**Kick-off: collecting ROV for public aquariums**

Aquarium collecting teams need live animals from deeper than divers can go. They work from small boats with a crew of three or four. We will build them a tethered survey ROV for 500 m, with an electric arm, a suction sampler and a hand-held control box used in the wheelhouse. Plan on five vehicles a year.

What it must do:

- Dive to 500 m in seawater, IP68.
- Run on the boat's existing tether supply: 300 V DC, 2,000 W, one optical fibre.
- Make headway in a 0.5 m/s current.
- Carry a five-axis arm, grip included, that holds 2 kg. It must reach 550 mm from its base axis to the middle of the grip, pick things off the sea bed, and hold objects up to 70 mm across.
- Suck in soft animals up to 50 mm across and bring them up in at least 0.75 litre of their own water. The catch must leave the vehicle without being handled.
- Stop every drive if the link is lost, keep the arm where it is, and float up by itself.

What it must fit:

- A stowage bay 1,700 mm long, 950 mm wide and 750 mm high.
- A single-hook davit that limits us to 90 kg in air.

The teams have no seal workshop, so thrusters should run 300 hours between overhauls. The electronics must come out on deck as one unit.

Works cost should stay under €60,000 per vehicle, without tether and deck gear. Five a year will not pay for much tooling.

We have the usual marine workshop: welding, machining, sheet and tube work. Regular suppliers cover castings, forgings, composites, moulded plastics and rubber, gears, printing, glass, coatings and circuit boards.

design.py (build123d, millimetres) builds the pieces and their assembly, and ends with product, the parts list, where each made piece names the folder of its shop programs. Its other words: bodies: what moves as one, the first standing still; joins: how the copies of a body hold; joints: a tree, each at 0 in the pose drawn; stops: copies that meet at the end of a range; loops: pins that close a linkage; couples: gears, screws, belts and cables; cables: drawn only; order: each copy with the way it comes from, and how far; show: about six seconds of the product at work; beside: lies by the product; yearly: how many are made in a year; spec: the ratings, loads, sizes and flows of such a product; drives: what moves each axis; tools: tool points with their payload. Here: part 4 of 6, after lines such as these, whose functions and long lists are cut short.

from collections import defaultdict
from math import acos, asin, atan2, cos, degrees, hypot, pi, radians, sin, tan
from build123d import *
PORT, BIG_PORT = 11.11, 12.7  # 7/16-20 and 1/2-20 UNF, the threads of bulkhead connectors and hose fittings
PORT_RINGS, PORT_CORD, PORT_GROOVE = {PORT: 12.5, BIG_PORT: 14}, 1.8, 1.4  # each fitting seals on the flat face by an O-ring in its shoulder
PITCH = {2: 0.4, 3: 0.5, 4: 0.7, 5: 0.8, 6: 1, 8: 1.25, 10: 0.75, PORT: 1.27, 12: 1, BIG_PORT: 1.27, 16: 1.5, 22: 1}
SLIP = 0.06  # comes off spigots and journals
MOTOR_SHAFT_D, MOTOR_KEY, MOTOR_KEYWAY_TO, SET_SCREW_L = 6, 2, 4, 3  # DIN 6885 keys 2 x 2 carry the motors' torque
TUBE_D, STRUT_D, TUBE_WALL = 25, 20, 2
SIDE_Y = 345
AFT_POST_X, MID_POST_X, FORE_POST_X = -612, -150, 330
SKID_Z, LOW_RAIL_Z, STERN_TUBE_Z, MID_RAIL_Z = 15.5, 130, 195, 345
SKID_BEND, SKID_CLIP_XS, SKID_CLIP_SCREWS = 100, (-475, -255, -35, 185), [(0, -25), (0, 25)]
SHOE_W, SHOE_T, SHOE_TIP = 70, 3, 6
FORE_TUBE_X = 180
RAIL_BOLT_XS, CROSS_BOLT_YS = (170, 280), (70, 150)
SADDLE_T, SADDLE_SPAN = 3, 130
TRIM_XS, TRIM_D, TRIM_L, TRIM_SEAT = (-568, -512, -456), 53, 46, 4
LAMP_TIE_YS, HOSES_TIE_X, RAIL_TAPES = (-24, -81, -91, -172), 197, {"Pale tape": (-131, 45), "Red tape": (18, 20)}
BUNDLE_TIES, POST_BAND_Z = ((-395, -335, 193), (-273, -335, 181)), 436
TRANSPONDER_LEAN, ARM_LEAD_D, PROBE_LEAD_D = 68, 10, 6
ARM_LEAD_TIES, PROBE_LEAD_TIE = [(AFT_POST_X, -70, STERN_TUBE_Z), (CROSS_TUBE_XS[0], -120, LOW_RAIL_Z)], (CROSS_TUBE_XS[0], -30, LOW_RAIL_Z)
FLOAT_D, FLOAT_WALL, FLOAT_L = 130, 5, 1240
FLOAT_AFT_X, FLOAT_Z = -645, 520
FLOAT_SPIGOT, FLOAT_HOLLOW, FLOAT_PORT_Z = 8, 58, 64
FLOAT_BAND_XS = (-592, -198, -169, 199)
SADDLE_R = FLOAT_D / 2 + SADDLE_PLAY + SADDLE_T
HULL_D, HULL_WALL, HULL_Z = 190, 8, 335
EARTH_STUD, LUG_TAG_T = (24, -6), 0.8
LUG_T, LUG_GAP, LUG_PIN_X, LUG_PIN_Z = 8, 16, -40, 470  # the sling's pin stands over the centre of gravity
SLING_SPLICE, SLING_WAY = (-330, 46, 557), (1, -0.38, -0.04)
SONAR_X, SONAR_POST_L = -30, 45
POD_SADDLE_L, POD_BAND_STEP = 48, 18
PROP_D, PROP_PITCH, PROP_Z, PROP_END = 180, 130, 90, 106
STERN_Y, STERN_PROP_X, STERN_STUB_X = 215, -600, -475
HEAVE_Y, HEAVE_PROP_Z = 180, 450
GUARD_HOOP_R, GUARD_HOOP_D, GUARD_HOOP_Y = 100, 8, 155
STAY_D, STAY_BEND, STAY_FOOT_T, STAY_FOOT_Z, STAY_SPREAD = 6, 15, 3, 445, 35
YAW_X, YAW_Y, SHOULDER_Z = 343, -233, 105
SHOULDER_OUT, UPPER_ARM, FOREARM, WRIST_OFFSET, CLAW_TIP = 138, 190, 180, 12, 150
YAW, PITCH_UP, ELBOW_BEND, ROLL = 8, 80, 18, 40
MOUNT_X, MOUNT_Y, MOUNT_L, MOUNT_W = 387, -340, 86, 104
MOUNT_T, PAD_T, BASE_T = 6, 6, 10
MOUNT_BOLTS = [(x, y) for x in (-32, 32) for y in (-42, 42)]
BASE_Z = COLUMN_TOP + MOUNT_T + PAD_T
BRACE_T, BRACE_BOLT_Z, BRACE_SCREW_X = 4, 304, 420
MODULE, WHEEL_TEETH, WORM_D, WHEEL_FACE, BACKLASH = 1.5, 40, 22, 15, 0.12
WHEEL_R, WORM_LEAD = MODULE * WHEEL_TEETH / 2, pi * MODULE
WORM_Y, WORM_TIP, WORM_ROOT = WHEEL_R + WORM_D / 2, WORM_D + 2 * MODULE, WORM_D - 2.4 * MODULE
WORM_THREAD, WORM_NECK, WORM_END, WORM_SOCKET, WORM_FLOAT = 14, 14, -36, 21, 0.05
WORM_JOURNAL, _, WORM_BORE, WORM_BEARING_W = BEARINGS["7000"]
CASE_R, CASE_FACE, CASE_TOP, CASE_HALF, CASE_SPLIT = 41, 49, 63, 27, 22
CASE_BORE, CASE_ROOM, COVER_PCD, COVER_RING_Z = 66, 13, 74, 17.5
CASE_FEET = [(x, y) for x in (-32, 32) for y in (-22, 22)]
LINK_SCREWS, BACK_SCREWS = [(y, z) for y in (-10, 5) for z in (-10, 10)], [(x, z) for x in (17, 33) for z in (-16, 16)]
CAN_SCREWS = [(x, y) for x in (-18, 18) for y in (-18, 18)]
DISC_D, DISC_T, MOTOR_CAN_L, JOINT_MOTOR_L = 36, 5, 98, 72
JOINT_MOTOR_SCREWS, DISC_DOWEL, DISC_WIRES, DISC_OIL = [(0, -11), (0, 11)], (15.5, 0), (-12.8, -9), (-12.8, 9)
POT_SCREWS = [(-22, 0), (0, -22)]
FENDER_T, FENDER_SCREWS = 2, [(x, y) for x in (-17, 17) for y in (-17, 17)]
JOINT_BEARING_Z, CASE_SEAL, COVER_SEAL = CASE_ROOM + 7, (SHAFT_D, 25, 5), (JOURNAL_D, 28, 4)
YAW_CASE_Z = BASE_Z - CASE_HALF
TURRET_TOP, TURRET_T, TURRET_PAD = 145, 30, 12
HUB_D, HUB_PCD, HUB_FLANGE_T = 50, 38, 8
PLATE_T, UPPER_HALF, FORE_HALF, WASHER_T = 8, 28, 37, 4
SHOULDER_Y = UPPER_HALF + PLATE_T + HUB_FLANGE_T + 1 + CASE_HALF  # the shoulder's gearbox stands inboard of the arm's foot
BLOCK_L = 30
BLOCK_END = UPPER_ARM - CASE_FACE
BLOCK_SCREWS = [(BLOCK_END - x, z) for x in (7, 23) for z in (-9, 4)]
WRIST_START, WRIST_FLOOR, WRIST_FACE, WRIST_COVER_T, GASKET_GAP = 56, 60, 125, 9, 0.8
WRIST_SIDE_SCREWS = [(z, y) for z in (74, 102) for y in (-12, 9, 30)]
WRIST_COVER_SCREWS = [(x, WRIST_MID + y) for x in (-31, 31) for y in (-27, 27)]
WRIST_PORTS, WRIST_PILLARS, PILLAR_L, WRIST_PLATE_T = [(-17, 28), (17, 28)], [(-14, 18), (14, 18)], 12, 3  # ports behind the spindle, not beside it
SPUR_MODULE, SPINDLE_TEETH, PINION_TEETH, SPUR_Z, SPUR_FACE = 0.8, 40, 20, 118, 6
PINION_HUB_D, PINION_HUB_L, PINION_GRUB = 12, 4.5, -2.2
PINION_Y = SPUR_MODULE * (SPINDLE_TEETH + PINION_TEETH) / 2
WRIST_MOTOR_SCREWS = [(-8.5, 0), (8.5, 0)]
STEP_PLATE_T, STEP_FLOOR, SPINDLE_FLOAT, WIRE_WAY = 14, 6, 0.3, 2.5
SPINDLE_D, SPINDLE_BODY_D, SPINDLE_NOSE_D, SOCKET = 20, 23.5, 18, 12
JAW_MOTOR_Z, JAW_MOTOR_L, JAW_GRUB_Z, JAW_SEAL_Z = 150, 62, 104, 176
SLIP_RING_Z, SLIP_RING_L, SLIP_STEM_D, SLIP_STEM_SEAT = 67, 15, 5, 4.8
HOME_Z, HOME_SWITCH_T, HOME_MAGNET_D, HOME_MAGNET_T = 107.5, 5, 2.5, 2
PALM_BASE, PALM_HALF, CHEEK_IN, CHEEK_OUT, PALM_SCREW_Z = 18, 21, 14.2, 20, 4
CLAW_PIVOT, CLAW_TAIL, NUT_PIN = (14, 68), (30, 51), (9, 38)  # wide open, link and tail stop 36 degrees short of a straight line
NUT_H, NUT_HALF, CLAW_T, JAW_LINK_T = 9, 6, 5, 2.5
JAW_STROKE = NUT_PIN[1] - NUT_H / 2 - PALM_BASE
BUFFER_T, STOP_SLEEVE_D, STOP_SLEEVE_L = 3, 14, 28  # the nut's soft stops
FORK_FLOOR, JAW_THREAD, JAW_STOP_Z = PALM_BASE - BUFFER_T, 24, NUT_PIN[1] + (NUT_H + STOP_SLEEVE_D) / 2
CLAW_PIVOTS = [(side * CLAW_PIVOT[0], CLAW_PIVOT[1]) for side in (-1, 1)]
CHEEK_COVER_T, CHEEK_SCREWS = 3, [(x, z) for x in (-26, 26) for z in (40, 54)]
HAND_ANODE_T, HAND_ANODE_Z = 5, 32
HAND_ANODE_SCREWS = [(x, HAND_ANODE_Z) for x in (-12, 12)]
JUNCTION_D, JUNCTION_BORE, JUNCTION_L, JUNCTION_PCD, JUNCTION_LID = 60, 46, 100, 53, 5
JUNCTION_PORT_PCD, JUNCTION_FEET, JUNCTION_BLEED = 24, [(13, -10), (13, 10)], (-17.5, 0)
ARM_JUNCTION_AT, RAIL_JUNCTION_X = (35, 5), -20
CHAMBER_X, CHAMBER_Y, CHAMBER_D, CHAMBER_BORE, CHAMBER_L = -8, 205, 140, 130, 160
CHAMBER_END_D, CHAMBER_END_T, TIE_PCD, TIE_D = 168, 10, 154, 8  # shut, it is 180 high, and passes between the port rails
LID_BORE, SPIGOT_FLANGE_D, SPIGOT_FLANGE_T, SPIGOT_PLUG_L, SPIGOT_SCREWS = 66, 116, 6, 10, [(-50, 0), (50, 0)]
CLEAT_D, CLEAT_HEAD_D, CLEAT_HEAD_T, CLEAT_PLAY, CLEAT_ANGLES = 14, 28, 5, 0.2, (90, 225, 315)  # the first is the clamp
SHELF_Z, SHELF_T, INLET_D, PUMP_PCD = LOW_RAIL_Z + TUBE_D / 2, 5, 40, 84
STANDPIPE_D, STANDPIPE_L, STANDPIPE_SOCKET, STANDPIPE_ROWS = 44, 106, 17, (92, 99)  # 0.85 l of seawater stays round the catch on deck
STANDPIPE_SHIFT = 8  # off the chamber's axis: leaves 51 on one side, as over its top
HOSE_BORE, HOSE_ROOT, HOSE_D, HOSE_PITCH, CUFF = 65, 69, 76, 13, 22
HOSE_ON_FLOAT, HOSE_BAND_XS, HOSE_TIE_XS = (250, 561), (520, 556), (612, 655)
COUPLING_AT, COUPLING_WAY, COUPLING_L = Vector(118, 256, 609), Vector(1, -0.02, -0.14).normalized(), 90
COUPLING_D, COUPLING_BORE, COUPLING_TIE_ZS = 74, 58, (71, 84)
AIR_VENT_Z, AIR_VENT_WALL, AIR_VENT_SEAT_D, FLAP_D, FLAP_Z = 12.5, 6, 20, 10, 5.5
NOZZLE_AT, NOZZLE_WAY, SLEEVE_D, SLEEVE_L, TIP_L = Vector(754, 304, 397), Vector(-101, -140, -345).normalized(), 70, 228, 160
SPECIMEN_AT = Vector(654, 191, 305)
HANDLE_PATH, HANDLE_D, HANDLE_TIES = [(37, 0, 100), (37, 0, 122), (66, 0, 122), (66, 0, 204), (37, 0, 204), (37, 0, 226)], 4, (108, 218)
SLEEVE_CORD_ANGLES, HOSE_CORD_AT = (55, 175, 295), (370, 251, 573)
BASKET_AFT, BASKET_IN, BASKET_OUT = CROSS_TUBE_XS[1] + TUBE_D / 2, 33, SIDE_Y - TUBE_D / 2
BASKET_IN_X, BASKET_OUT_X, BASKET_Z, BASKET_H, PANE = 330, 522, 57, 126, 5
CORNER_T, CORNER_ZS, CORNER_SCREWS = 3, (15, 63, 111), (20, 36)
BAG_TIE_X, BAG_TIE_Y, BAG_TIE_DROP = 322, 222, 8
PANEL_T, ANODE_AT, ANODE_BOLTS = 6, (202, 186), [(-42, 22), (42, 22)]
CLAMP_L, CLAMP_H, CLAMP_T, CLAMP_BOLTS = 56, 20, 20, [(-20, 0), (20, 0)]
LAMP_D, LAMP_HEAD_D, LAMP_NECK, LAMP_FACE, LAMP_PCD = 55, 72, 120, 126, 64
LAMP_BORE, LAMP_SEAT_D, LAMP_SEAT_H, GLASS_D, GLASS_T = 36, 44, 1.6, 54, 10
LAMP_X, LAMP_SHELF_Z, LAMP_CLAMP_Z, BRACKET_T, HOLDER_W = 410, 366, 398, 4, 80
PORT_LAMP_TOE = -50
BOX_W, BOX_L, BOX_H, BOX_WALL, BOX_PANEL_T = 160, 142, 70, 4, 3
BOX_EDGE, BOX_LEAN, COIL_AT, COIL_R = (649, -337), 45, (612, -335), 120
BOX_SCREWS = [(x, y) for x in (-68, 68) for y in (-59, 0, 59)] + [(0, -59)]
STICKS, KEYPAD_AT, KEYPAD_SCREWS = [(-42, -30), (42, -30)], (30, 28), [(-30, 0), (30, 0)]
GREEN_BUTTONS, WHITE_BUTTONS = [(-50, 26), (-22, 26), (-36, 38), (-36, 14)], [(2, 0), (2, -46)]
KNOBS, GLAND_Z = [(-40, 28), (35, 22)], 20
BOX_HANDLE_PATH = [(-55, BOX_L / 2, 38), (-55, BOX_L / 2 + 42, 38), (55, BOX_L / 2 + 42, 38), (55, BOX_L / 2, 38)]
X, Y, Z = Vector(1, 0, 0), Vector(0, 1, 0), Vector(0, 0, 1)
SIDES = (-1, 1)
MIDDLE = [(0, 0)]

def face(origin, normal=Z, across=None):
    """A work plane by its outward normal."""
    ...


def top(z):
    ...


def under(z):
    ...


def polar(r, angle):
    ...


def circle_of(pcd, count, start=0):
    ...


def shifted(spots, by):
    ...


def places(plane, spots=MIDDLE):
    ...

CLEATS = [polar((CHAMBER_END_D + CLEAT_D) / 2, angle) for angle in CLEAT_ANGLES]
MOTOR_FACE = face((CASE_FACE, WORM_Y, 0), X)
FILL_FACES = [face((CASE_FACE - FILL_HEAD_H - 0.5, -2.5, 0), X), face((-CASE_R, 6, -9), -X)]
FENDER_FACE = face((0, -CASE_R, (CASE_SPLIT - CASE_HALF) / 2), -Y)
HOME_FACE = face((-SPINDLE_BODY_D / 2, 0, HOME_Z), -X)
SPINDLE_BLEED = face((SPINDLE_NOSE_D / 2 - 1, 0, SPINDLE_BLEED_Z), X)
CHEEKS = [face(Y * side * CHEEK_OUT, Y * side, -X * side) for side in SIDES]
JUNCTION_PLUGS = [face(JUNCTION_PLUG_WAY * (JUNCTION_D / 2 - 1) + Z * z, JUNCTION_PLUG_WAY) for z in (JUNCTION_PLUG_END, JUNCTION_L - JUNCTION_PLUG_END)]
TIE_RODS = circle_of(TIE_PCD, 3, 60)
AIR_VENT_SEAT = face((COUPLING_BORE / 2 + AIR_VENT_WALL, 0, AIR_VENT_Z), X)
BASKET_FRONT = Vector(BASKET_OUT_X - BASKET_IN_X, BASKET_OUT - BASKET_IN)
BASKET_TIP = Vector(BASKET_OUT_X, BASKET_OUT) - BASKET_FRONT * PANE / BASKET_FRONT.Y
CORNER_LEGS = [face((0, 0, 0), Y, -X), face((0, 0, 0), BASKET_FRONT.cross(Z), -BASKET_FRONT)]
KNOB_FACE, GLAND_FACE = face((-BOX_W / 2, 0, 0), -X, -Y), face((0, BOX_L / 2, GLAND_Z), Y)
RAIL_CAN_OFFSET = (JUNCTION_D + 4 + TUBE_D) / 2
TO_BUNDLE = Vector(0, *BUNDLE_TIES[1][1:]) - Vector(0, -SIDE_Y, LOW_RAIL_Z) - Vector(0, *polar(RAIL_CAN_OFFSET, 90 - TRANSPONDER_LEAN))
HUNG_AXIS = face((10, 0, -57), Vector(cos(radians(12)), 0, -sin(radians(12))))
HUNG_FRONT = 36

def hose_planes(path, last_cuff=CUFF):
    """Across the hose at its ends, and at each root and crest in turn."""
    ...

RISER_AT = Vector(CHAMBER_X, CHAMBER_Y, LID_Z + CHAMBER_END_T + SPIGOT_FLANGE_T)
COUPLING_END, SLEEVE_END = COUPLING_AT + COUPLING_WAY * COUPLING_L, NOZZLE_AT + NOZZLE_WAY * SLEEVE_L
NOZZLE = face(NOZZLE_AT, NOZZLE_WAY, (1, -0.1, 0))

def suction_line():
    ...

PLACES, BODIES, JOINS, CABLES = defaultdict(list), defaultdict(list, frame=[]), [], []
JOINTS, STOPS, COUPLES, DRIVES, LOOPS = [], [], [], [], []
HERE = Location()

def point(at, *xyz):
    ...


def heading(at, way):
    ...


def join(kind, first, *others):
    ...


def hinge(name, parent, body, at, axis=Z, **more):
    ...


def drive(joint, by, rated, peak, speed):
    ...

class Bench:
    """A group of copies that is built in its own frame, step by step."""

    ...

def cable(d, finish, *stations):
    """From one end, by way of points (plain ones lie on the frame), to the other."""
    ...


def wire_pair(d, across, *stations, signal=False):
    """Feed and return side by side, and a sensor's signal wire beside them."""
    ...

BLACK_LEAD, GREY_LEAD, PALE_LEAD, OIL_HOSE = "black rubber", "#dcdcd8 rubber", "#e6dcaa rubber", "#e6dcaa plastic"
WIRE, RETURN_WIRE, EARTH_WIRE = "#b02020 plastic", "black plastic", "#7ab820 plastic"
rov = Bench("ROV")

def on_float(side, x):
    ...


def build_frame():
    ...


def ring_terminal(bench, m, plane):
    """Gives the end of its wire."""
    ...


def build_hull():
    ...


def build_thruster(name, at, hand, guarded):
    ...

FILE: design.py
def build_thrusters():
    leads = {}
    for side, word in ((-1, "starboard"), (1, "port")):
        unit, pod, leads["stern", side] = build_thruster(word + " stern", face((STERN_PROP_X + PROP_Z, side * STERN_Y, MID_RAIL_Z), -X, -Z).location, -side, True)
        rov.take(unit, -X, 400)
        for step in (-POD_BAND_STEP, POD_BAND_STEP):
            rov.band("Pod band", face((STERN_STUB_X + step, side * STERN_Y, MID_RAIL_Z), X, Y * side), pod, FRAMES[side]["pod saddle"])
        unit, pod, leads["heave", side] = build_thruster(word + " heave", face((MID_POST_X, side * HEAVE_Y, HEAVE_PROP_Z - PROP_Z), Z, -X).location, side, False)
        rov.take(unit, Z, 450)
        for step in (-POD_BAND_STEP, POD_BAND_STEP):
            rov.band("Pod band", face((MID_POST_X, side * HEAVE_Y, HULL_Z + step), Z, -Y * side), pod, HEAVE_SADDLES[side])
        guard = Bench(word + " guard hoop")
        centre = face((MID_POST_X, side * GUARD_HOOP_Y, FLOAT_Z), Z, X * side)
        hoop, stay = guard.put("Guard hoop", centre), guard.put("Hoop stay", centre, (0, -side, -1))
        join("weld", stay, hoop, guard.put("Stay foot", face((MID_POST_X, side * (LUG_GAP / 2 + LUG_T), LUG_PIN_Z), Y * side, -X * side), -Y * side))
        rov.take(guard, Z)
        rov.screws(3, 10, face((MID_POST_X, side * (SIDE_Y - SADDLE_R + SADDLE_T), FLOAT_Z), Y * side), [(s * GUARD_HOOP_R, 0) for s in SIDES], kind="Countersunk")
    for x, half in ((MID_POST_X, LUG_GAP / 2 + LUG_T + STAY_FOOT_T), (LUG_PIN_X, LUG_GAP / 2 + LUG_T)):
        rov.put("Sling thimble", face((x, -LUG_GAP / 2, LUG_PIN_Z), Y), Z)
        rov.bolts(8, 50, 2 * half, face((x, half, LUG_PIN_Z), Y), onward=[(0, 0, 20), (0, 50, 0), (0, 0, 200)] if x == MID_POST_X else [(0, 0, 200)])
    return leads


# ---------------------------------------------------------------- arm
def build_gearbox(name, at, fixed, moving, shaft, link, axis, limits, outlet):
    """A joint's worm drive. link is the frame of what it moves, and axis the joint's positive sense in that frame."""
    unit, turning = Bench(name + " gearbox", at, fixed), name + " worm"
    along = heading(at.inverse() * link, X)
    angle = degrees(atan2(along.Y, along.X))
    output, worm_turn = Rot(0, 0, angle), 180 + WHEEL_TEETH * angle
    worm_at = MOTOR_FACE.offset(-CASE_FACE).location * Rot(0, 0, worm_turn)
    case = unit.put("Gear case")
    join("press", case, unit.put("Joint seal", Pos(0, 0, -JOINT_BEARING_Z - CASE_SEAL[2]), Z, 60))
    unit.bearing("6903", Pos(0, 0, -JOINT_BEARING_Z), Z, moving, fixed)
    unit.step([unit.copy("Joint potentiometer", Pos(0, 0, -CASE_ROOM)), unit.copy("Potentiometer wiper", Pos(0, 0, 1 - CASE_ROOM) * output, moving)], Z, 60)
    unit.screws(3, 8, top(2 - CASE_ROOM), POT_SCREWS)
    unit.bearing("7000", worm_at * under(WORM_END + WORM_BEARING_W).location, X, turning, fixed)

    # The circlip holds the wheel against the shaft's step, so a hanging arm's weight goes by circlip and wheel into the cover's bearing
    lid = unit.aside("output")
    join("press", lid.put("Gear cover"), lid.put("Spindle seal", under(JOINT_BEARING_Z + COVER_SEAL[2]), -Z, 40))
    lid.bearing("6804", Pos(0, 0, CASE_ROOM), -Z, moving, fixed)
    lid.put("O-ring 62x2", Pos(0, 0, COVER_RING_Z), -Z, 20)
    lid.put(shaft, output, Z, body=moving)
    lid.put("Key", output, heading(output, X), 40, moving)
    wheel = lid.put("Worm wheel", output, -Z, body=moving)
    lid.put("Circlip", Pos(0, 0, -CASE_ROOM) * output, body=moving, in_place="opened")
    unit.take(lid, Z, 90)
    unit.screws(3, 8, top(CASE_HALF - 3), circle_of(COVER_PCD, 4, 45))

    # The worm is screwed in through the wheel's teeth. Its angular-contact bearings stand face to face, between the bore's end and the motor disc
    worm = unit.put("Worm", worm_at, X, 90, turning, lead=round(WORM_LEAD, 3), at=point(at, 0, WORM_Y, 0))
    unit.bearing("7000", worm_at * Pos(0, 0, CASE_FACE - WORM_BEARING_W), X, turning, fixed)
    join("press", case, unit.fit("Dowel 2x8", MOTOR_FACE.offset(-4), [DISC_DOWEL])[0])
    drive_end = unit.aside("motor", at=MOTOR_FACE.location)
    motor = drive_end.motor("Joint motor", under(DISC_T), turning, -worm_turn)
    motor_disc = drive_end.put("Motor disc", way=-Z)
    drive_end.screws(3, 10, under(0), JOINT_MOTOR_SCREWS, kind="Countersunk")
    join("glue", motor_disc, drive_end.put("Wire sleeve", face((*DISC_WIRES, DISC_T + 1), -Z), -Z, 100))
    unit.take(drive_end, X)

    can = unit.aside("can", at=MOTOR_FACE.location)
    can.put("Motor can")
    lead = can.plug("Hose elbow", face(Z * MOTOR_CAN_L, Z, heading(can.at.inverse() * at, outlet)))
    unit.put("O-ring 36x2", MOTOR_FACE.offset(0.8), X, 100)
    unit.take(can, X)
    unit.screws(3, 12, MOTOR_FACE.offset(DISC_T), CAN_SCREWS)
    for seat in FILL_FACES:
        unit.fit("Fill screw", seat)
    unit.fit("Case fender", FENDER_FACE)
    unit.screws(4, 8, FENDER_FACE.offset(FENDER_T), FENDER_SCREWS)
    tail = DISC_T + JOINT_MOTOR_L
    wire_pair(1.2, heading(can.at, Y + Z), can.end((0, 0, MOTOR_CAN_L - 9), -Z), *can.coil(10, tail + 8, tail + 3, 2), can.end((0, 0, tail), Z))
    cable(1.5, WIRE, can.end((-2, -1, MOTOR_CAN_L - 9), -Z), *can.coil(14, tail + 9, tail + 3, 2)[:-2], can.end((*DISC_WIRES, tail - 4), Z), can.end((*DISC_WIRES, 8), Z),
          can.end((*DISC_WIRES, -33), Z), unit.end((5, 17.9, -9), (1, 1, 0)))

    hinge(name, fixed, moving, Pos(at.position) * Rot(link.orientation), axis, range=limits)
    hinge(turning, fixed, turning, at * worm_at)
    COUPLES.append({"follows": turning, "drive": name, "ratio": round(heading(at, Z).dot(heading(link, axis))) * WHEEL_TEETH, "between": [worm, wheel]})
    drive(name, motor, 25, 40, 15)
    return unit, lead


def end_washer(bench, plane, body):
    bench.fit("Shaft washer", plane, body=body)
    bench.screws(5, 12, plane.offset(WASHER_T), body=body, kind="Countersunk")


def build_junction(name, at, lower, splices, potted=()):
    """An oil-filled can in which the arm's leads are spliced, from port to port."""
    can, leads = Bench(name, at), []
    tube = can.put("Junction tube")
    for seat in JUNCTION_PLUGS:
        can.fit("Bleed screw", seat)
    for piece, end in ((lower, under(0)), ("Junction lid", top(JUNCTION_L))):
        lid = can.aside(f"end {len(can.steps)}", at=end.location)
        lid.put(piece)
        lid.put("O-ring 42x2", Pos(0, 0, -4), -Z, 20)
        can.take(lid, end.z_dir)
        can.screws(3, 10, end.offset(JUNCTION_LID - 3), circle_of(JUNCTION_PCD, 4, 45))
        if piece == "Junction lid":
            for port in places(end.offset(JUNCTION_LID), circle_of(JUNCTION_PORT_PCD, 3)):
                leads.append(can.plug("Cable penetrator" if len(leads) in potted else "Hose fitting", Plane(port)))
            can.fit("Fill screw", end.offset(JUNCTION_LID), [JUNCTION_BLEED])
    tails = [(body, at - way * 35, -way) for body, at, way in leads]
    for feed, outlet in splices:
        first, last = tails[feed], tails[outlet]
        start, middle = first[1] - first[2] * (5 if feed in potted else 35), (first[1] + last[1]) / 2 + (first[2] + last[2]) * 6
        cable(3, WIRE, (first[0], start, first[2]), (first[0], first[1], -first[2]), tuple(middle), last, (last[0], last[1] - last[2] * 35, last[2]))
    return can, tube, leads


def build_gripper(wrist, rolled):
    hand = wrist.aside("gripper", "hand", rolled * Pos(0, 0, FOREARM))
    spindle_frame = Pos(0, 0, -FOREARM)
    palm = hand.put("Palm")
    for cheek in CHEEKS:
        join("press", palm, *hand.fit("Pivot bush", cheek.offset(CHEEK_IN - CHEEK_OUT), CLAW_PIVOTS))
    buffer = hand.put("Jaw buffer", Pos(0, 0, FORK_FLOOR), Z, 80)
    join("glue", palm, buffer)
    feed = hand.aside("screw", "jaw screw", spindle_frame)
    screw = feed.put("Jaw screw")
    feed.put("Screw washer", Pos(0, 0, FOREARM + SOCKET - 5), -Z, 60, "hand")
    feed.put("Screw washer", Pos(0, 0, FOREARM + SOCKET - 1), Z, 60, "hand")
    feed.put("O-ring 5.5x1.5", Pos(0, 0, JAW_SEAL_Z), -Z, 40)
    hand.take(feed, -Z)
    fingers = hand.aside("fingers", "jaw nut")
    nut = fingers.put("Jaw nut", Pos(0, 0, NUT_PIN[1]))
    sleeve = fingers.put("Stop sleeve", face((0, -STOP_SLEEVE_L / 2, JAW_STOP_Z), Y), Z, 30, "hand")
    claws = {}
    for side, word, inside in ((1, "outer", NUT_HALF + 3), (-1, "inner", NUT_HALF - CLAW_T)):
        flat, claw, link = face((0, 0, 0), -Y * side, X * side), word + " claw", word + " link"
        slope = Pos(*NUT_PIN) * Rot(0, 0, degrees(atan2(CLAW_TAIL[1] - NUT_PIN[1], CLAW_TAIL[0] - NUT_PIN[0])))
        links = fingers.step([fingers.copy("Jaw link", flat.offset(y).location * slope, link) for y in (NUT_HALF + 0.2, -NUT_HALF - 0.2 - JAW_LINK_T)], X * side, 50)
        claws[side] = fingers.step([fingers.copy("Claw", flat.offset(y), claw) for y in (inside, -inside - CLAW_T)], X * side, 60)
        for spot in (NUT_PIN, CLAW_TAIL):
            join("press", fingers.fit("Dowel 3x28", flat.offset(-14), [spot], 35, link)[0], *links)
        at = hand.at * flat.location
        hinge(claw, "hand", claw, at * Pos(*CLAW_PIVOT))
        hinge(link, "jaw nut", link, at * Pos(*NUT_PIN))
        LOOPS.append({"between": [link, claw], "at": point(at, *CLAW_TAIL), "axis": heading(at, Z)})
    hand.take(fingers, Z)
    for side, word in ((1, "outer"), (-1, "inner")):
        join("press", hand.put("Dowel 4x40", face((side * CLAW_PIVOT[0], -CHEEK_OUT, CLAW_PIVOT[1]), Y), Y, 45, word + " claw"), *claws[side])
    join("press", palm, hand.put("Dowel 5x40", face((0, -CHEEK_OUT, JAW_STOP_Z), Y), Y, 45))
    hand.fit("Cheek cover", CHEEKS[0])
    hand.screws(3, 8, CHEEKS[0].offset(CHEEK_COVER_T), CHEEK_SCREWS)
    hand.fit("Hand anode", CHEEKS[1])
    hand.screws(3, 10, CHEEKS[1].offset(HAND_ANODE_T), HAND_ANODE_SCREWS, kind="Countersunk")
    STOPS.extend({"joint": "jaw nut", "at": end, "between": [nut, other]} for end, other in ((0, sleeve), (-JAW_STROKE, buffer)))
    wrist.take(hand, Z)
    for side in SIDES:
        wrist.screws(4, 16, Plane(rolled * face((side * PALM_HALF, 0, FOREARM + PALM_SCREW_Z), X * side).location), body="hand")
    return hand.at, palm, screw, nut

def build_wrist(at):
    wrist, rolled = Bench("wrist", at, "forearm"), Rot(0, 0, ROLL)
    hinge("wrist roll", "forearm", "hand", at * Pos(0, 0, WRIST_FACE), range=[-180 - ROLL, 180 - ROLL])
    hinge("wrist pinion", "forearm", "wrist pinion", at * Pos(0, PINION_Y, SPUR_Z))
    hinge("jaw screw", "hand", "jaw screw", at * Pos(0, 0, JAW_SEAL_Z), range=[0, round(360 * JAW_STROKE / PITCH[8])])
    JOINTS.append({"name": "jaw nut", "type": "slide", "on": "hand", "moves": "jaw nut", "at": point(at, 0, 0, FOREARM + NUT_PIN[1]), "axis": heading(at, Z),
                   "range": [-JAW_STROKE, 0]})
    cover = wrist.put("Wrist cover", Pos(0, 0, WRIST_FACE))
    join("press", cover, wrist.put("Spindle seal", under(WRIST_FACE + 18), -Z, 40))
    core = wrist.aside("spindle", "hand", rolled)
    spindle = core.put("Wrist spindle")
    for z in (0, 7):  # pressed on by their inner rings, with the bare spindle standing on the anvil
        core.bearing("6804", Pos(0, 0, WRIST_FACE + z), Z, "hand", "forearm", (spindle, cover))
    drive("jaw screw", core.motor("Jaw motor", Pos(0, 0, JAW_MOTOR_Z), "jaw screw", way=-Z, travel=120), 0.4, 0.6, 1100)
    core.set_screw((8 - SLIP / 2, 0, JAW_GRUB_Z), X)
    slip_ring = core.step([core.copy("Slip ring", top(SLIP_RING_Z)), core.copy("Slip ring stem", top(SLIP_RING_Z), "forearm")], -Z, 40)
    join("glue", spindle, slip_ring[0], *core.fit("Home magnet", HOME_FACE.offset(-HOME_MAGNET_T)))
    wrist.take(core, -Z)  # the cover stands on its nose; a forked shim, 1 thick, lies between gear and bearings and presses on the outer rings
    wrist.fit("Bleed screw", Plane(rolled * SPINDLE_BLEED.location), body="hand")
    plate_z, mesh = WRIST_FACE - PILLAR_L - WRIST_PLATE_T, 180 / PINION_TEETH - ROLL * SPINDLE_TEETH / PINION_TEETH
    roll_drive = wrist.aside("motor")
    motor = roll_drive.motor("Wrist motor", Pos(0, PINION_Y, plate_z), "wrist pinion", mesh)
    roll_drive.put("Wrist motor plate", Pos(0, 0, plate_z), Z)
    roll_drive.screws(2, 6, top(plate_z + WRIST_PLATE_T), shifted(WRIST_MOTOR_SCREWS, (0, PINION_Y)))
    pinion = roll_drive.put("Wrist pinion", Pos(0, PINION_Y, SPUR_Z) * Rot(0, 0, mesh), Z, body="wrist pinion")
    grub = -Vector(polar(1, mesh))
    roll_drive.set_screw(grub * MOTOR_SHAFT_D / 2 + Vector(0, PINION_Y, SPUR_Z + PINION_GRUB), grub, "wrist pinion")
    wrist.fit("Pillar", under(WRIST_FACE), [(x, -y) for x, y in WRIST_PILLARS], 80)
    wrist.take(roll_drive, -Z)
    wrist.put("Home switch", Pos(*WRIST_PILLARS[0], plate_z - HOME_SWITCH_T) * Rot(0, 0, -8), -Z, 80)
    for length, spot, seat in zip((25, 20), WRIST_PILLARS, (plate_z - HOME_SWITCH_T, plate_z)):
        wrist.screws(3, length, face((*spot, seat), -Z))
    wrist.put("Wrist gasket", Pos(0, 0, WRIST_FACE - (1 + GASKET_GAP) / 2), -Z)
    cup = wrist.aside("case")
    cup.put("Wrist case")
    join("press", slip_ring[1], cup.put("Spindle thrust plate", Pos(0, 0, WRIST_FLOOR), Z))
    wrist.take(cup, -Z)
    wrist.screws(4, 16, top(WRIST_FACE + WRIST_COVER_T), WRIST_COVER_SCREWS)
    wrist.plug("Oil plug", face((*WRIST_PORTS[0], WRIST_FACE + WRIST_COVER_T)))
    lead = wrist.plug("Hose elbow", face((*WRIST_PORTS[1], WRIST_FACE + WRIST_COVER_T)))
    hand_at, palm, screw, nut = build_gripper(wrist, rolled)
    drive("wrist roll", motor, 3, 4, 40)
    COUPLES.append({"follows": "wrist pinion", "drive": "wrist roll", "ratio": -SPINDLE_TEETH / PINION_TEETH, "between": [pinion, spindle]})
    COUPLES.append({"follows": "jaw nut", "drive": "jaw screw", "ratio": -PITCH[8] / 360, "between": [nut, screw]})
    wire_pair(1, heading(at, Y), wrist.end((19, 30, WRIST_FACE), -Z), wrist.end((19, 30, 80), Z), wrist.end((10.4, 26, 68), X))
    floor = WRIST_FLOOR + WIRE_WAY / 2
    wire_pair(1, heading(at, X), wrist.end((20, 26, WRIST_FACE), -Z), wrist.end((21, 24, 105), Z), wrist.end((15, 20, 70), Z), wrist.end((8, 18, floor), X),
              wrist.end((0, 10, floor), Y), wrist.end((0, 3, floor), Y), wrist.end((0, 0, WRIST_FLOOR + WIRE_WAY), -Z))
    wire_pair(1, heading(core.at, X), core.end((0, 0, SLIP_RING_Z + SLIP_RING_L), Z), core.end((0, 0, JAW_MOTOR_Z - JAW_MOTOR_L), -Z))
    wire_pair(0.7, heading(at, Z - X), wrist.end((16, 32, WRIST_FACE), -Z), wrist.end((14, 34, 108), Z), wrist.end((0, 36, 100), X), wrist.via(-16, 31, 98),
              wrist.via(-18, 14, 98), wrist.end((-16, 4, plate_z - HOME_SWITCH_T), -Z), signal=True)
    return wrist, lead, hand_at


TURRET = Pos(YAW_X, YAW_Y, SHOULDER_Z) * Rot(0, 0, YAW)
UPPER = TURRET * Pos(SHOULDER_OUT, 0, 0) * Rot(0, -PITCH_UP, 0)
FORE = UPPER * Pos(UPPER_ARM, 0, 0) * Rot(0, ELBOW_BEND, 0)


def build_limb():
    limb = Bench("limb", UPPER, "upper arm")
    shoulder, shoulder_lead = build_gearbox("shoulder", TURRET * face((SHOULDER_OUT, SHOULDER_Y, 0), -Y, Z).location, "turret", "upper arm", "Shoulder shaft",
                                            UPPER, -Y, [-30 - PITCH_UP, 90 - PITCH_UP], Y)
    elbow, elbow_lead = build_gearbox("elbow", UPPER * face((UPPER_ARM, 0, 0), Y, -X).location, "upper arm", "forearm", "Elbow shaft",
                                      FORE, Y, [-ELBOW_BEND, 150 - ELBOW_BEND], -Z)
    limb.take(elbow)
    limb.put("Cross block", way=-Z)
    limb.screws(5, 40, face((BLOCK_END - BLOCK_L, 0, 0), -X, -Y), [(z, y) for y, z in LINK_SCREWS])
    for side, piece in ((-1, "Outer arm plate"), (1, "Inner arm plate")):
        inside = face(Y * side * UPPER_HALF, Y * side)
        limb.fit(piece, inside, travel=60)
        limb.screws(5, 12, inside.offset(PLATE_T - 5), [(x, -side * z) for x, z in BLOCK_SCREWS])
    limb.put("Foot hub", face(Y * UPPER_HALF, -Y), -X, 80)
    limb.take(shoulder, Y)
    limb.screws(5, 80, face(-Y * (UPPER_HALF + PLATE_T), -Y), circle_of(HUB_PCD, 4, 45))
    limb.at, limb.body = FORE, "forearm"
    wrist, wrist_lead, hand_at = build_wrist(FORE * face((0, 0, WRIST_OFFSET), X).location)
    for side in SIDES:
        outside = face(Y * side * (FORE_HALF + PLATE_T), Y * side)
        limb.put("Forearm plate", face(Y * (side * (FORE_HALF + PLATE_T / 2) + PLATE_T / 2), -Y), Y * side, 60)
        end_washer(limb, outside, "forearm")
        if side < 0:
            limb.take(wrist, Y)
        limb.screws(5, 16, outside, [(z, -side * (y + WRIST_OFFSET)) for z, y in WRIST_SIDE_SCREWS])
    return limb, [shoulder_lead, elbow_lead, wrist_lead], hand_at


def build_arm():
    arm = Bench("arm", Pos(YAW_X, YAW_Y, BASE_Z))
    arm.put("Arm base plate")
    # The raised arm stands beside the starboard float: the controller gives it the last 34 degrees outboard only when it is lowered
    yaw, yaw_lead = build_gearbox("yaw", face((YAW_X, YAW_Y, YAW_CASE_Z), -Z, -X).location, "frame", "turret", "Yaw shaft", TURRET, Z, [-30 - YAW, 90 - YAW], -Y)
    arm.take(yaw, -Z)
    arm.screws(6, 20, top(BASE_T), CASE_FEET, kind="Countersunk")
    can, _, can_leads = build_junction("arm junction", arm.at * Pos(*ARM_JUNCTION_AT, BASE_T + JUNCTION_LID), "Junction foot", [(2, 0), (2, 1)])
    arm.take(can, Z)
    arm.screws(4, 16, face((*ARM_JUNCTION_AT, 0), -Z), JUNCTION_FEET, kind="Countersunk")
    arm.at, arm.body = TURRET, "turret"
    arm.put("Turret", way=-Z)
    arm.screws(5, 20, under(TURRET_TOP - TURRET_PAD - SHOULDER_Z), circle_of(HUB_PCD, 4, 45))
    limb, leads, hand_at = build_limb()
    arm.take(limb, X)
    arm.screws(5, 20, face((SHOULDER_OUT - CASE_TOP - TURRET_PAD, SHOULDER_Y, 0), -X, Z), BACK_SCREWS)
    rov.put("Isolating pad", Pos(MOUNT_X, MOUNT_Y, BASE_Z - PAD_T), X)
    rov.take(arm, X)
    rov.bolts(6, 30, MOUNT_T + PAD_T + BASE_T, face((MOUNT_X, MOUNT_Y, BASE_Z + BASE_T)), MOUNT_BOLTS)
    rov.put("Mount brace", Pos(FORE_POST_X + TUBE_D / 2, -SIDE_Y, BASE_Z + BASE_T), X)
    rov.screws(5, 12, face((BRACE_SCREW_X, -SIDE_Y, BASE_Z + BASE_T + BRACE_T)))
    rov.bolts(5, 40, TUBE_D + BRACE_T, face((FORE_POST_X + TUBE_D / 2 + BRACE_T, -SIDE_Y, BRACE_BOLT_Z), X))
    return [yaw_lead, *leads], can_leads, hand_at


# ---------------------------------------------------------------- sampler, basket and port panel
def build_pump():
    rov.at = Pos(CHAMBER_X, CHAMBER_Y, SHELF_Z)
    join("press", "Sampler shelf-1", *rov.fit("Clinch nut", under(0), [(x, -y) for x, y in CLEATS]))
    rov.fit("Chamber cleat", top(SHELF_T), CLEATS[1:])
    rov.screws(5, 25, top(SHELF_T + CHAMBER_END_T + CLEAT_PLAY + CLEAT_HEAD_T), CLEATS[1:])
    pump = rov.step([rov.copy("Pump"), rov.copy("Pump impeller", body="impeller")], -Z, 150)
    rov.screws(4, 10, under(-6), circle_of(PUMP_PCD, 4, 45))
    hinge("pump", "frame", "impeller", rov.at * Pos(0, 0, -40))
    drive("pump", pump, 0.25, 0.5, 18000)
    rov.at = HERE


def build_chamber():
    """A canister that its own rods keep shut. With the hose spigot and the clamp off, it slides out to port with its water and catch."""
    rov.at = Pos(CHAMBER_X, CHAMBER_Y, SHELF_Z)
    chamber, floor = rov.aside("chamber"), SHELF_T + CHAMBER_END_T
    roof = floor + CHAMBER_L + CHAMBER_END_T
    base = chamber.put("Chamber base", under(floor))
    chamber.put("O-ring 126x2", Pos(0, 0, floor + 5), Z, 20)
    join("press", base, chamber.put("Standpipe", Pos(STANDPIPE_SHIFT, 0, floor + 10 - STANDPIPE_SOCKET), Z))
    chamber.put("Chamber", Pos(0, 0, floor), Z)
    chamber.fit("Tie rod", top(floor), TIE_RODS, CHAMBER_L + 10)
    chamber.screws(4, 16, under(SHELF_T), TIE_RODS, kind="Countersunk")
    lid = chamber.aside("lid", at=Pos(0, 0, floor + CHAMBER_L))
    lid.put("Chamber lid")
    lid.put("O-ring 126x2", Pos(0, 0, -5), -Z, 20)
    chamber.take(lid, Z)
    chamber.screws(4, 16, top(roof), TIE_RODS, kind="Countersunk")
    rov.take(chamber, Y, 350)
    rov.put("Chamber clamp", Pos(*CLEATS[0], SHELF_T + CLEAT_PLAY), Y)
    rov.screws(5, 25, top(floor + CLEAT_HEAD_T), CLEATS[:1], kind="Thumb")
    spigot = rov.aside("hose spigot", at=Pos(0, 0, roof))
    spigot.put("Hose spigot")
    spigot.put("O-ring 62x2", Pos(0, 0, -SPIGOT_PLUG_L / 2), -Z, 20)
    rov.take(spigot, path=[(0, 0, 50), (0, 300, 0)])
    rov.screws(5, 16, top(roof + SPIGOT_FLANGE_T), SPIGOT_SCREWS, kind="Thumb", onward=[(0, 0, 30), (0, 300, 0)])
    rov.at = HERE


def build_basket():
    basket = Bench("basket", Pos(0, 0, BASKET_Z))
    floor = basket.put("Basket floor", Pos(0, 0, -PANE))
    walls = [("Basket outer side", (BASKET_AFT, BASKET_OUT, 0), X), ("Basket inner side", (BASKET_AFT, BASKET_IN + PANE, 0), X),
             ("Basket back", (BASKET_AFT, BASKET_IN + PANE, 0), Y), ("Basket front", (BASKET_IN_X, BASKET_IN, 0), BASKET_FRONT.normalized())]
    join("glue", floor, basket.put("Basket apron", way=Z), *[basket.put(piece, face(corner, along.cross(Z), along), Z) for piece, corner, along in walls])
    for z in CORNER_ZS:
        corner = Pos(BASKET_TIP + Z * z)
        basket.put("Corner bracket", corner, Z)
        for leg in CORNER_LEGS:
            basket.screws(3, 8, Plane(corner * leg.location).offset(PANE), [(along, 0) for along in CORNER_SCREWS])
    rov.take(basket, X, 450)
    over_the_rim = [(0, 0, 70), (700, 0, 0)]
    rov.bolts(5, 40, TUBE_D + PANE, face((BASKET_AFT + PANE, 0, LOW_RAIL_Z), X), [(y, 0) for y in CROSS_BOLT_YS], over_the_rim)
    outside = Plane.XZ.offset(-SIDE_Y - TUBE_D / 2 - PANEL_T)
    panel = Bench("side panel", outside.location)
    panel.put("Side panel")
    panel.put("Anode plate", Pos(*ANODE_AT, PANEL_T), Z)
    plain, bonded = shifted(ANODE_BOLTS, ANODE_AT)
    anode_end = ring_terminal(panel, 5, face((*bonded, 2 * PANEL_T), Z, -X))
    for spot, grip in ((plain, 2 * PANEL_T), (bonded, 2 * PANEL_T + LUG_TAG_T)):
        panel.bolts(5, 20, grip, top(grip), [spot])
    rov.take(panel, Y)
    grip = PANEL_T + TUBE_D
    rail_end = ring_terminal(rov, 5, face((RAIL_BOLT_XS[1], SIDE_Y - TUBE_D / 2, MID_RAIL_Z), -Y))
    cable(3, EARTH_WIRE, anode_end, rail_end)  # bonds the plate anode to the frame
    for x, more in zip(RAIL_BOLT_XS, (0, LUG_TAG_T)):
        rov.bolts(5, 40, grip + more, outside.offset(grip + more), [(x, MID_RAIL_Z)])
    rov.bolts(5, 45, grip + PANE, outside.offset(grip + PANE), [(x, LOW_RAIL_Z) for x in RAIL_BOLT_XS], over_the_rim)
    rim = BASKET_Z + BASKET_H
    bag = rov.put("Net bag", face((BASKET_AFT - 2, 236, rim), Z, (1, -1, 0)), X, 700)
    for wall, at, along in (("Basket back-1", (BASKET_AFT + PANE / 2, BAG_TIE_Y), Y), ("Basket inner side-1", (BAG_TIE_X, BASKET_IN + PANE / 2), X)):
        rov.band("Bag tie", face((*at, rim + 1.7), along, Z), bag, wall, kind="tie")  # threaded through the mesh


def build_hose():
    line = Bench("hose")
    crest = face(COUPLING_AT, COUPLING_WAY, Z)
    coupling, vent = line.put("Hose coupling", crest), Plane(crest.location * AIR_VENT_SEAT.location)
    line.fit(f"O-ring {PORT_RINGS[PORT]}x{PORT_CORD}", vent.offset(PORT_GROOVE / 2))
    line.step([line.copy("Air vent", vent), line.copy("Air vent flap", vent.offset(FLAP_Z))], vent.z_dir, 25)
    for along in COUPLING_TIE_ZS:
        line.band("Coupling tie", crest.offset(along).location * Rot(0, 0, 150), coupling, kind="tie")
    riser, suction = line.put("Riser hose", way=-COUPLING_WAY), line.put("Suction hose", way=COUPLING_WAY)
    sleeve, tip = line.put("Nozzle sleeve", NOZZLE, NOZZLE_WAY), line.put("Nozzle tip", way=NOZZLE_WAY)
    for at, way, *held in ((COUPLING_AT, -COUPLING_WAY, riser, coupling), (COUPLING_END, COUPLING_WAY, suction, coupling), (NOZZLE_AT, -NOZZLE_WAY, suction, sleeve),
                           (SLEEVE_END, NOZZLE_WAY, tip, sleeve)):
        line.band("Cuff band", face(at + way * CUFF / 2, way, Y), held[0])
        join("press", *held)  # pushed on by hand, and held by the clip
    handle = line.put("Nozzle handle", NOZZLE, NOZZLE.x_dir)
    for along in HANDLE_TIES:
        line.band("Handle tie", NOZZLE.offset(along), sleeve, handle, kind="tie")
    rov.take(line, Z, 650)
    rov.band("Cuff band", face(RISER_AT + Z * CUFF / 2, Z, Y), riser)
    join("press", riser, "Hose spigot-1")  # pushed on by hand, and held by the clip
    to_hose = Vector(0, *HOSE_ON_FLOAT) - Vector(0, SIDE_Y, FLOAT_Z)
    rov.band("Chafe tape", face((HOSE_BAND_XS[1] + 12, SIDE_Y, FLOAT_Z), X, to_hose), "Float tube-2", kind="glue")
    for x in HOSE_BAND_XS:
        rov.band("Hose band", face((x, SIDE_Y, FLOAT_Z), X, to_hose), suction, "Float tube-2")
    for x in HOSE_TIE_XS:
        rov.band("Hose tie", min(hose_planes(suction_line())[2::2], key=lambda crest: abs(crest.origin.X - x)), suction, kind="tie")
    rov.put("Specimen", Pos(SPECIMEN_AT), -Y, 100, "specimen")
    JOINTS.append({"name": "specimen", "type": "slide", "on": "frame", "moves": "specimen", "at": SPECIMEN_AT, "axis": -Y, "range": [0, 100], "loose": True})


# ---------------------------------------------------------------- lamps, instruments and floats
def tube_clamp(plane, half="Clamp half"):
    rov.put(half, plane, plane.z_dir, 30)
    rov.put(half, plane.location * Rot(0, 180, 0), -plane.z_dir, 30)


def hang(piece, plane, window=True, half="Clamp half"):
    """A bought unit under a tube clamp; gives the end of its lead."""
    tube_clamp(plane, half)
    glass = [rov.copy(piece + " window", plane.location * HUNG_AXIS.offset(HUNG_FRONT - 8).location)] if window else []
    rov.step([rov.copy(piece, plane), *glass], -plane.z_dir, 30)
    rov.screws(5, 50, plane.offset(CLAMP_H), CLAMP_BOLTS)
    back = plane.location * HUNG_AXIS.offset(HUNG_FRONT - (84 if piece == "Bow lamp" else 90)).location
    return rov.end(back.position, heading(back, -Z))


def build_flood_lamp(side):
    post = face((FORE_POST_X, side * SIDE_Y, LAMP_CLAMP_Z), X)
    tube_clamp(post)
    rov.put("Lamp bracket", Pos(FORE_POST_X + CLAMP_H, side * SIDE_Y, LAMP_SHELF_Z), X)
    rov.bolts(5, 55, 2 * CLAMP_H + BRACKET_T, post.offset(CLAMP_H + BRACKET_T), CLAMP_BOLTS)
    shelf = Vector(LAMP_X, side * SIDE_Y, LAMP_SHELF_Z + BRACKET_T / 2)
    aim = Vector(polar(1, PORT_LAMP_TOE if side > 0 else 0))
    lamp = Bench("port lamp" if side > 0 else "starboard lamp", face(shelf + Z * side * (HOLDER_W + BRACKET_T) / 2 - aim * 18, aim, aim.cross(Z * side)).location)
    join("glue", lamp.put("Lamp body"), lamp.put("LED module", way=Z))
    lamp.put("O-ring 44x2", Pos(0, 0, LAMP_FACE + LAMP_SEAT_H / 2), Z)
    lamp.put("Lamp glass", Pos(0, 0, LAMP_FACE + LAMP_SEAT_H), Z)
    lamp.put("Glass cushion", Pos(0, 0, LAMP_FACE + LAMP_SEAT_H + GLASS_T - 0.1), Z)
    lamp.put("Lamp bezel", Pos(0, 0, LAMP_FACE), Z)
    lamp.screws(3, 12, under(LAMP_NECK), circle_of(LAMP_PCD, 4, 45))
    join("clamp", lamp.put("Lamp holder", Pos(0, 0, 18), -Z), f"Lamp body-{len(PLACES['Lamp body'])}")
    lamp.bolts(4, 40, 30, face((15, 6 - HOLDER_W / 2, 18), X))
    lead = lamp.plug("Elbow connector", under(0))
    wire_pair(1.5, Z, lamp.end((0, 0, 9), Z), lamp.end((0, 0, 30), -Z))
    rov.take(lamp, Y * side)
    rov.screws(6, 16, face(shelf - Z * side * BRACKET_T / 2, -Z * side))
    return lead


def on_rail(x, z, lean, side=-1):
    """The frame of a can that lies on a side rail, leaning inboard; its x points at the rail."""
    way = Vector(0, -side * sin(radians(lean)), cos(radians(lean)))
    return face(Vector(x, side * SIDE_Y, z) + way * RAIL_CAN_OFFSET, X, -way)


def build_starboard_gear():
    low, mid = FRAMES[-1]["rails"]
    seat = on_rail(RAIL_JUNCTION_X, LOW_RAIL_Z, 20)
    can, tube, leads = build_junction("rail junction", seat.location, "Junction lid", [(feed, outlet) for feed in (1, 2) for outlet in (3, 4, 5)], potted=(1, 2))
    rov.take(can, path=[(0, 0, 20), (0, -150, 0)])
    rov.band("Rail band", seat.offset(20), tube, low)
    seat = on_rail(-345, LOW_RAIL_Z, TRANSPONDER_LEAN)
    transponder = rov.put("Transponder", seat, path=[(0, 0, 50), (0, -150, 0)])
    rov.band("Rail band", seat.offset(60), transponder, low)
    rov.band("Bundle tie", face(Vector(BUNDLE_TIES[1]) - TO_BUNDLE, X, TO_BUNDLE), transponder, kind="tie")
    seat = on_rail(-65, MID_RAIL_Z, 0)
    compensator = rov.step([rov.copy("Oil compensator", seat), rov.copy("Compensator cap", seat.offset(80))], -Y)[0]
    rov.band("Rail band", seat.offset(22), compensator, mid)
    hang("Depth probe", face((60, -SIDE_Y, MID_RAIL_Z), -Y, -Z), False, "Probe clamp half")
    for piece, (x, _) in RAIL_TAPES.items():
        rov.band(piece, face((x, -SIDE_Y, MID_RAIL_Z), X), mid, kind="glue")
    rov.band("Oil hose tie", face((HOSES_TIE_X, -SIDE_Y, LOW_RAIL_Z), X, Z), low, kind="tie")
    rov.band("Post band", face((FORE_POST_X, -SIDE_Y, POST_BAND_Z), Z, Y), FRAMES[-1]["hoop"], kind="tie")
    for y in LAMP_TIE_YS:
        rov.band("Lamp lead tie", face((FORE_TUBE_X, y, FLOAT_Z), Y, -Z), "Upper cross tube-2", kind="tie")
    for at, cross_tube in zip(ARM_LEAD_TIES, ("Lower cross tube-2", "Lower cross tube-1")):
        rov.band("Arm lead tie", face(at, Y, Z), cross_tube, kind="tie")
    rov.band("Probe lead tie", face(PROBE_LEAD_TIE, Y, Z), "Lower cross tube-1", kind="tie")
    anode = face((AFT_POST_X, 45 - SIDE_Y, STERN_TUBE_Z), -Y)
    for turn, way in ((0, Z), (180, -Z)):
        join("clamp", rov.put("Collar anode", anode.location * Rot(0, 0, turn), way, 16), "Lower cross tube-2")
    for side in SIDES:
        rov.screws(5, 20, face(anode.origin + Vector(20, 0, 9) * side, Z * side), onward=[(0, 0, side * 22), (-200, 0, 0)])
    return leads, rov.end(seat.origin, -X)


def build_trim():
    """Lead on the port quarter and foam in the arm column balance the arm, and leave about 2 N of lift in seawater with frame and sampler flooded."""
    rail, spots, grip = face((0, SIDE_Y, LOW_RAIL_Z), Y), [(x, 0) for x in TRIM_XS], TUBE_D - TRIM_SEAT + TRIM_L
    rov.fit("Trim weight", rail, spots)
    rov.bolts(5, 80, grip, rail.offset(grip - TUBE_D / 2), spots)


def build_floats():
    for side in SIDES:
        unit = Bench("port float" if side > 0 else "starboard float", face((FLOAT_AFT_X, side * SIDE_Y, FLOAT_Z), X).location)
        tube = unit.put("Float tube")
        join("weld", tube, unit.put("Float tail cap", under(0), -Z), unit.put("Float cap", top(FLOAT_L), Z))
        unit.fit("Fill screw", under(-FLOAT_PORT_Z))
        rov.take(unit, (0, side, 1))
        for x, k in zip(FLOAT_BAND_XS, (0, 1, 1, 2)):
            rov.band("Float band", on_float(side, x), tube, FRAMES[side]["saddles"][k])


def build_shoes():
    spots = [spot for x in SKID_CLIP_XS for spot in shifted(SKID_CLIP_SCREWS, (x, 0))]
    for side in SIDES:
        rov.at = Pos(0, side * SIDE_Y, 0)
        shoe = rov.put("Port shoe" if side > 0 else "Starboard shoe", way=-Z)
        rov.fit("Skid clip", top(SHOE_T), [(x, 0) for x in SKID_CLIP_XS], 40)
        rov.screws(4, 12, under(0), spots, kind="Countersunk")
        rov.step([rov.copy("Lock nut M4", at) for at in places(top(SHOE_T + 2), spots)], path=[(0, 0, 30), (0, side * 200, 0)])
        rov.band("Tape wrap", Pos(AFT_POST_X + SKID_BEND, 0, SKID_Z + SKID_BEND), shoe, FRAMES[side]["hoop"], kind="glue")
    rov.at = HERE


FRAMES, CRADLES = build_frame()
build_shoes()
HEAVE_SADDLES, TOP_LEADS, CAP_LEADS, TRAY = build_hull()
build_pump()
RAIL_LEADS, OIL_LEAD = build_starboard_gear()
THRUSTER_LEADS = build_thrusters()
BOW_LEADS = [hang(piece, face((FORE_TUBE_X, y, FLOAT_Z))) for piece, y in (("Bow lamp", -218), ("Bow lamp", 205), ("Second camera", 138))]
JOINT_LEADS, ARM_CAN_LEADS, HAND = build_arm()
FLOOD_LEADS = [build_flood_lamp(side) for side in SIDES]
build_basket()
build_floats()
build_chamber()
build_hose()
build_trim()


def build_hand_box():
    lean = Vector(sin(radians(BOX_LEAN)), 0, cos(radians(BOX_LEAN)))
    box = Bench("hand box", face((*BOX_EDGE, 0), lean, Y).location * Pos(0, BOX_L / 2, 0), "hand box")
    JOINTS.append({"name": "hand box", "type": "slide", "on": "frame", "moves": "hand box", "at": box.at.position, "axis": X, "range": [0, 200], "loose": True})
    box.put("Hand box")
    box.put("Hand box handle", way=Y)
    box.screws(3, 10, face((0, BOX_L / 2 - BOX_WALL, 0), -Y), [(x, z) for x, _, z in BOX_HANDLE_PATH[::3]])
    box.fit("Dimmer knob", KNOB_FACE, KNOBS)
    box.fit("Box gland", GLAND_FACE)
    for nut, wall, spots in (("Bush nut M10x2.5", KNOB_FACE, KNOBS), ("Bush nut M16x5", GLAND_FACE, MIDDLE)):
        box.step([box.copy(nut, at * Rot(180, 0, 0)) for at in places(wall.offset(-BOX_WALL), spots)], path=[heading(box.at, wall.z_dir) * -40, lean * 200])
    panel = box.aside("panel", at=Pos(0, 0, BOX_H))
    panel.put("Hand box panel", Pos(0, 0, -BOX_PANEL_T))
    for piece, spots in (("Joystick", STICKS), ("Green button", GREEN_BUTTONS), ("White button", WHITE_BUTTONS), ("Keypad", [KEYPAD_AT])):
        panel.fit(piece, top(0), spots, 60)
    for nut, spots in (("Bush nut M22x3", STICKS), ("Bush nut M12x2.5", GREEN_BUTTONS + WHITE_BUTTONS)):
        panel.fit(nut, under(-BOX_PANEL_T), [(x, -y) for x, y in spots], 40)
    panel.screws(3, 8, under(-BOX_PANEL_T), [(x, -y) for x, y in shifted(KEYPAD_SCREWS, KEYPAD_AT)])
    box.take(panel, Z)
    box.fit("Panel screw", top(BOX_H), BOX_SCREWS)
    rov.take(box, X)
    cores = box.end(GLAND_FACE.origin - Y * 11, -Y)
    for spots, depth in ((STICKS, 30), (GREEN_BUTTONS + WHITE_BUTTONS, 16), ([KEYPAD_AT], 0)):
        for spot in spots:
            wire_pair(1.2, Y, cores, panel.end((*spot, -depth), -Z))
    for at in places(KNOB_FACE.offset(-14), KNOBS):
        wire_pair(1.2, lean, cores, box.end(at.position, X))
    coil = [Vector(COIL_AT) + Vector(*polar(COIL_R + 1.2 * k, 60 * k - 60), 36 - 1.25 * k) for k in range(25)]
    cable(10, "#3a3a3e rubber", box.end(GLAND_FACE.origin + Y * 60, Y), (492, -362, 222), (480, -402, 215), (485, -428, 150), (520, -442, 90), (595, -452, 50), *[tuple(at) for at in coil])


build_hand_box()


# ---------------------------------------------------------------- cables
def out_of(end, length):
    """A point straight ahead of a connector."""
    return end[0], end[1] + end[2] * length, None


def in_tie(tie, d, ahead=0):
    """Running to starboard on top of a cross tube, in a tie round leads that are d across."""
    return rov.end(Vector(tie) + Vector(ahead, 0, (TUBE_D + d) / 2), Y)

def lay_harness():
    turret, upper, fore = Bench("turret", TURRET, "turret"), Bench("upper arm", UPPER, "upper arm"), Bench("forearm", FORE, "forearm")
    cable(6, BLACK_LEAD, TOP_LEADS[0], (112, -85, 505), (122, -170, 505), (126, -252, 475), (122, -300, 446), (112, -310, 414), (130, -310, 388), (171, -310, 381),
          (211, -310, 400), (245, -304, 438), (300, -300, 405), (365, -296, 350), FLOOD_LEADS[0])
    cable(6, BLACK_LEAD, TOP_LEADS[1], (112, 58, 486), (170, 50, 490), (204, 62, 510), (210, 93, 533), (216, 126, 555), (216, 163, 553), (216, 197, 528), (222, 232, 492),
          (240, 280, 432), (300, 300, 400), (345, 290, 385), (352, 340, 430), FLOOD_LEADS[1])
    for k, side in enumerate(SIDES):
        cable(8, GREY_LEAD, TOP_LEADS[6 + k], (-360, side * 90, 490), (-318, side * 112, 420), (-275, side * 112, 290), (-250, side * 140, 180), THRUSTER_LEADS["heave", side])
        cable(8, GREY_LEAD, CAP_LEADS[3 + k], (-612, side * 24, 420), (-570, side * 48, 452), (-490, side * 80, 425), (-380, side * 125, 380), (-305, side * 160, 405),
              (-295, side * 198, 405), THRUSTER_LEADS["stern", side])
    under_tube = [rov.end((FORE_TUBE_X, y, FLOAT_Z - TUBE_D / 2 - 3), Y) for y in LAMP_TIE_YS[::3]]
    cable(6, BLACK_LEAD, TOP_LEADS[2], (85, -40, 500), (150, 2, 500), *under_tube, (150, -194, 500), (108, -206, 488), BOW_LEADS[0])
    cable(6, BLACK_LEAD, TOP_LEADS[3], (66, 90, 505), (90, 160, 492), BOW_LEADS[1])
    cable(6, BLACK_LEAD, TOP_LEADS[4], (-30, -78, 478), (-45, -108, 410), (-75, -135, 355), (-80, -160, 342), rov.end((SONAR_X - 22, -170, HULL_Z + 2), -X))
    cable(6, BLACK_LEAD, TOP_LEADS[5], (5, 85, 492), (70, 128, 478), BOW_LEADS[2])
    cable(8, GREY_LEAD, CAP_LEADS[6], (-615, 55, 290), (-580, 75, 228), (-500, 90, 170), (-380, 100, 160), (-260, 130, 95), (-130, 190, 72),
          rov.end((CHAMBER_X - 28, CHAMBER_Y, SHELF_Z - 72), -X))
    cable(PROBE_LEAD_D, PALE_LEAD, CAP_LEADS[5], (-628, 30, 325), (-600, 10, 240), (-455, 4, 160), in_tie(PROBE_LEAD_TIE, PROBE_LEAD_D), (-385, -66, 155),
          (-250, -110, 215), (-190, -250, 235), (-20, -285, 232), rov.end((35, -289, 250), -X))
    for k in (1, 2):
        astern, below = (in_tie(tie, 2 * ARM_LEAD_D, (1.5 - k) * ARM_LEAD_D) for tie in ARM_LEAD_TIES)
        cable(ARM_LEAD_D, GREY_LEAD, CAP_LEADS[k], (-607 - 20 * k, -44 + 4 * k, 273 + 27 * k), (-603 - 13 * k, -32, 240), astern, (-562, -96 - 19 * k, 209),
              (-465, -53 - 12 * k, 164), below, (-385 - 6 * k, -153 - 5 * k, 156 + 10 * k), (-346 - 3 * k, -168, 178 + 16 * k),
              (-330, -220, 250 + 12 * k), (-450, -275, 205 + 12 * k), (-440, -340 + 8 * k, 180 + 12 * k),
              *[rov.end(Vector(tie) + Z * (10 * k - 15), -X) for tie in BUNDLE_TIES], RAIL_LEADS[k])
    x, y, z = BUNDLE_TIES[0]
    cable(2, "black fabric", *[(x + angle / 180, y + 6.2 * cos(radians(angle)), z + 11.2 * sin(radians(angle))) for angle in range(0, 541, 45)])  # lashing
    cable(6, OIL_HOSE, OIL_LEAD, (-100, -325, 385), (-110, -300, 320), (-125, -315, 210), RAIL_LEADS[0])
    tied = {k: rov.end((HOSES_TIE_X, y - SIDE_Y, LOW_RAIL_Z + TUBE_D / 2 + z), -X) for k, y, z in ((3, 0, 3.5), (4, 4.2, 10), (5, -4.2, 10))}
    cable(8, OIL_HOSE, RAIL_LEADS[4], tied[4], (232, -318, 172), (190, -265, 205), JOINT_LEADS[0])
    cable(8, OIL_HOSE, RAIL_LEADS[5], tied[5], (270, -315, 225), (300, -280, 330), (335, -250, 408), ARM_CAN_LEADS[2])
    # The arm's hoses cross each joint near its axis or in a bight, which is longer than the span at either end of the range
    cable(6, OIL_HOSE, ARM_CAN_LEADS[1], (360, -226, 412), turret.via(-12, 18, 305), turret.via(5, 78, 255), turret.via(40, 85, 180), JOINT_LEADS[1])
    cable(6, OIL_HOSE, RAIL_LEADS[3], tied[3], (232, -328, 150), (268, -270, 112), turret.via(-15, 20, -6), turret.via(50, -12, -6), turret.via(115, -47, -22),
          turret.via(SHOULDER_OUT + 14, -50, -14), upper.via(18, -50, -14), upper.via(32, -48, 22), JOINT_LEADS[2])
    cable(6, OIL_HOSE, ARM_CAN_LEADS[0], (372, -234, 422), turret.via(-12, 18, 316), turret.via(10, 90, 260), turret.via(85, 100, 140), turret.via(104, 108, 30),
          turret.via(SHOULDER_OUT - 22, 114, -22), upper.via(-14, 120, -22), upper.via(40, 114, -26), upper.via(115, 58, -16), upper.via(175, 66, 16),
          fore.via(20, 70, 26), fore.via(75, 70, 48), fore.via(128, 70, 42), JOINT_LEADS[3])
    cable(14, "#e4d6c0 fabric", (LUG_PIN_X - 4, 0, LUG_PIN_Z + 14), (-110, 2, 522), (-230, 12, 552), rov.end(SLING_SPLICE, SLING_WAY), (-420, 80, 560), (-560, 128, 562),
          (-680, 175, 562), (-705, 215, 558), (-650, 222, 552), (-560, 160, 548), (-430, 98, 556))  # the lifting sling


def lay_cords():
    for angle in SLEEVE_CORD_ANGLES:
        cable(3, "black fabric", *[tuple(NOZZLE.from_local_coords((*polar(SLEEVE_D / 2 + 2, angle), along))) for along in HANDLE_TIES])
    centre = Vector(HOSE_CORD_AT[0], SIDE_Y, FLOAT_Z)
    across, apart = face(centre, X, Vector(HOSE_CORD_AT) - centre), (Vector(HOSE_CORD_AT) - centre).length
    loop = [*shifted([polar(HOSE_D / 2 + 1.5, angle) for angle in range(-75, 76, 30)], (apart, 0)), *[polar(FLOAT_D / 2 + 1.5, angle) for angle in range(75, 286, 30)]]
    cable(2, "black fabric", *[tuple(across.from_local_coords(spot)) for spot in loop + loop[:1]])  # lashes the hose to the float
    splice = face(SLING_SPLICE, SLING_WAY)
    cable(2, "#2f6b4a fabric", *[tuple(splice.from_local_coords((*polar(8, angle), angle / 120))) for angle in range(-720, 721, 60)])  # the sling's whipping
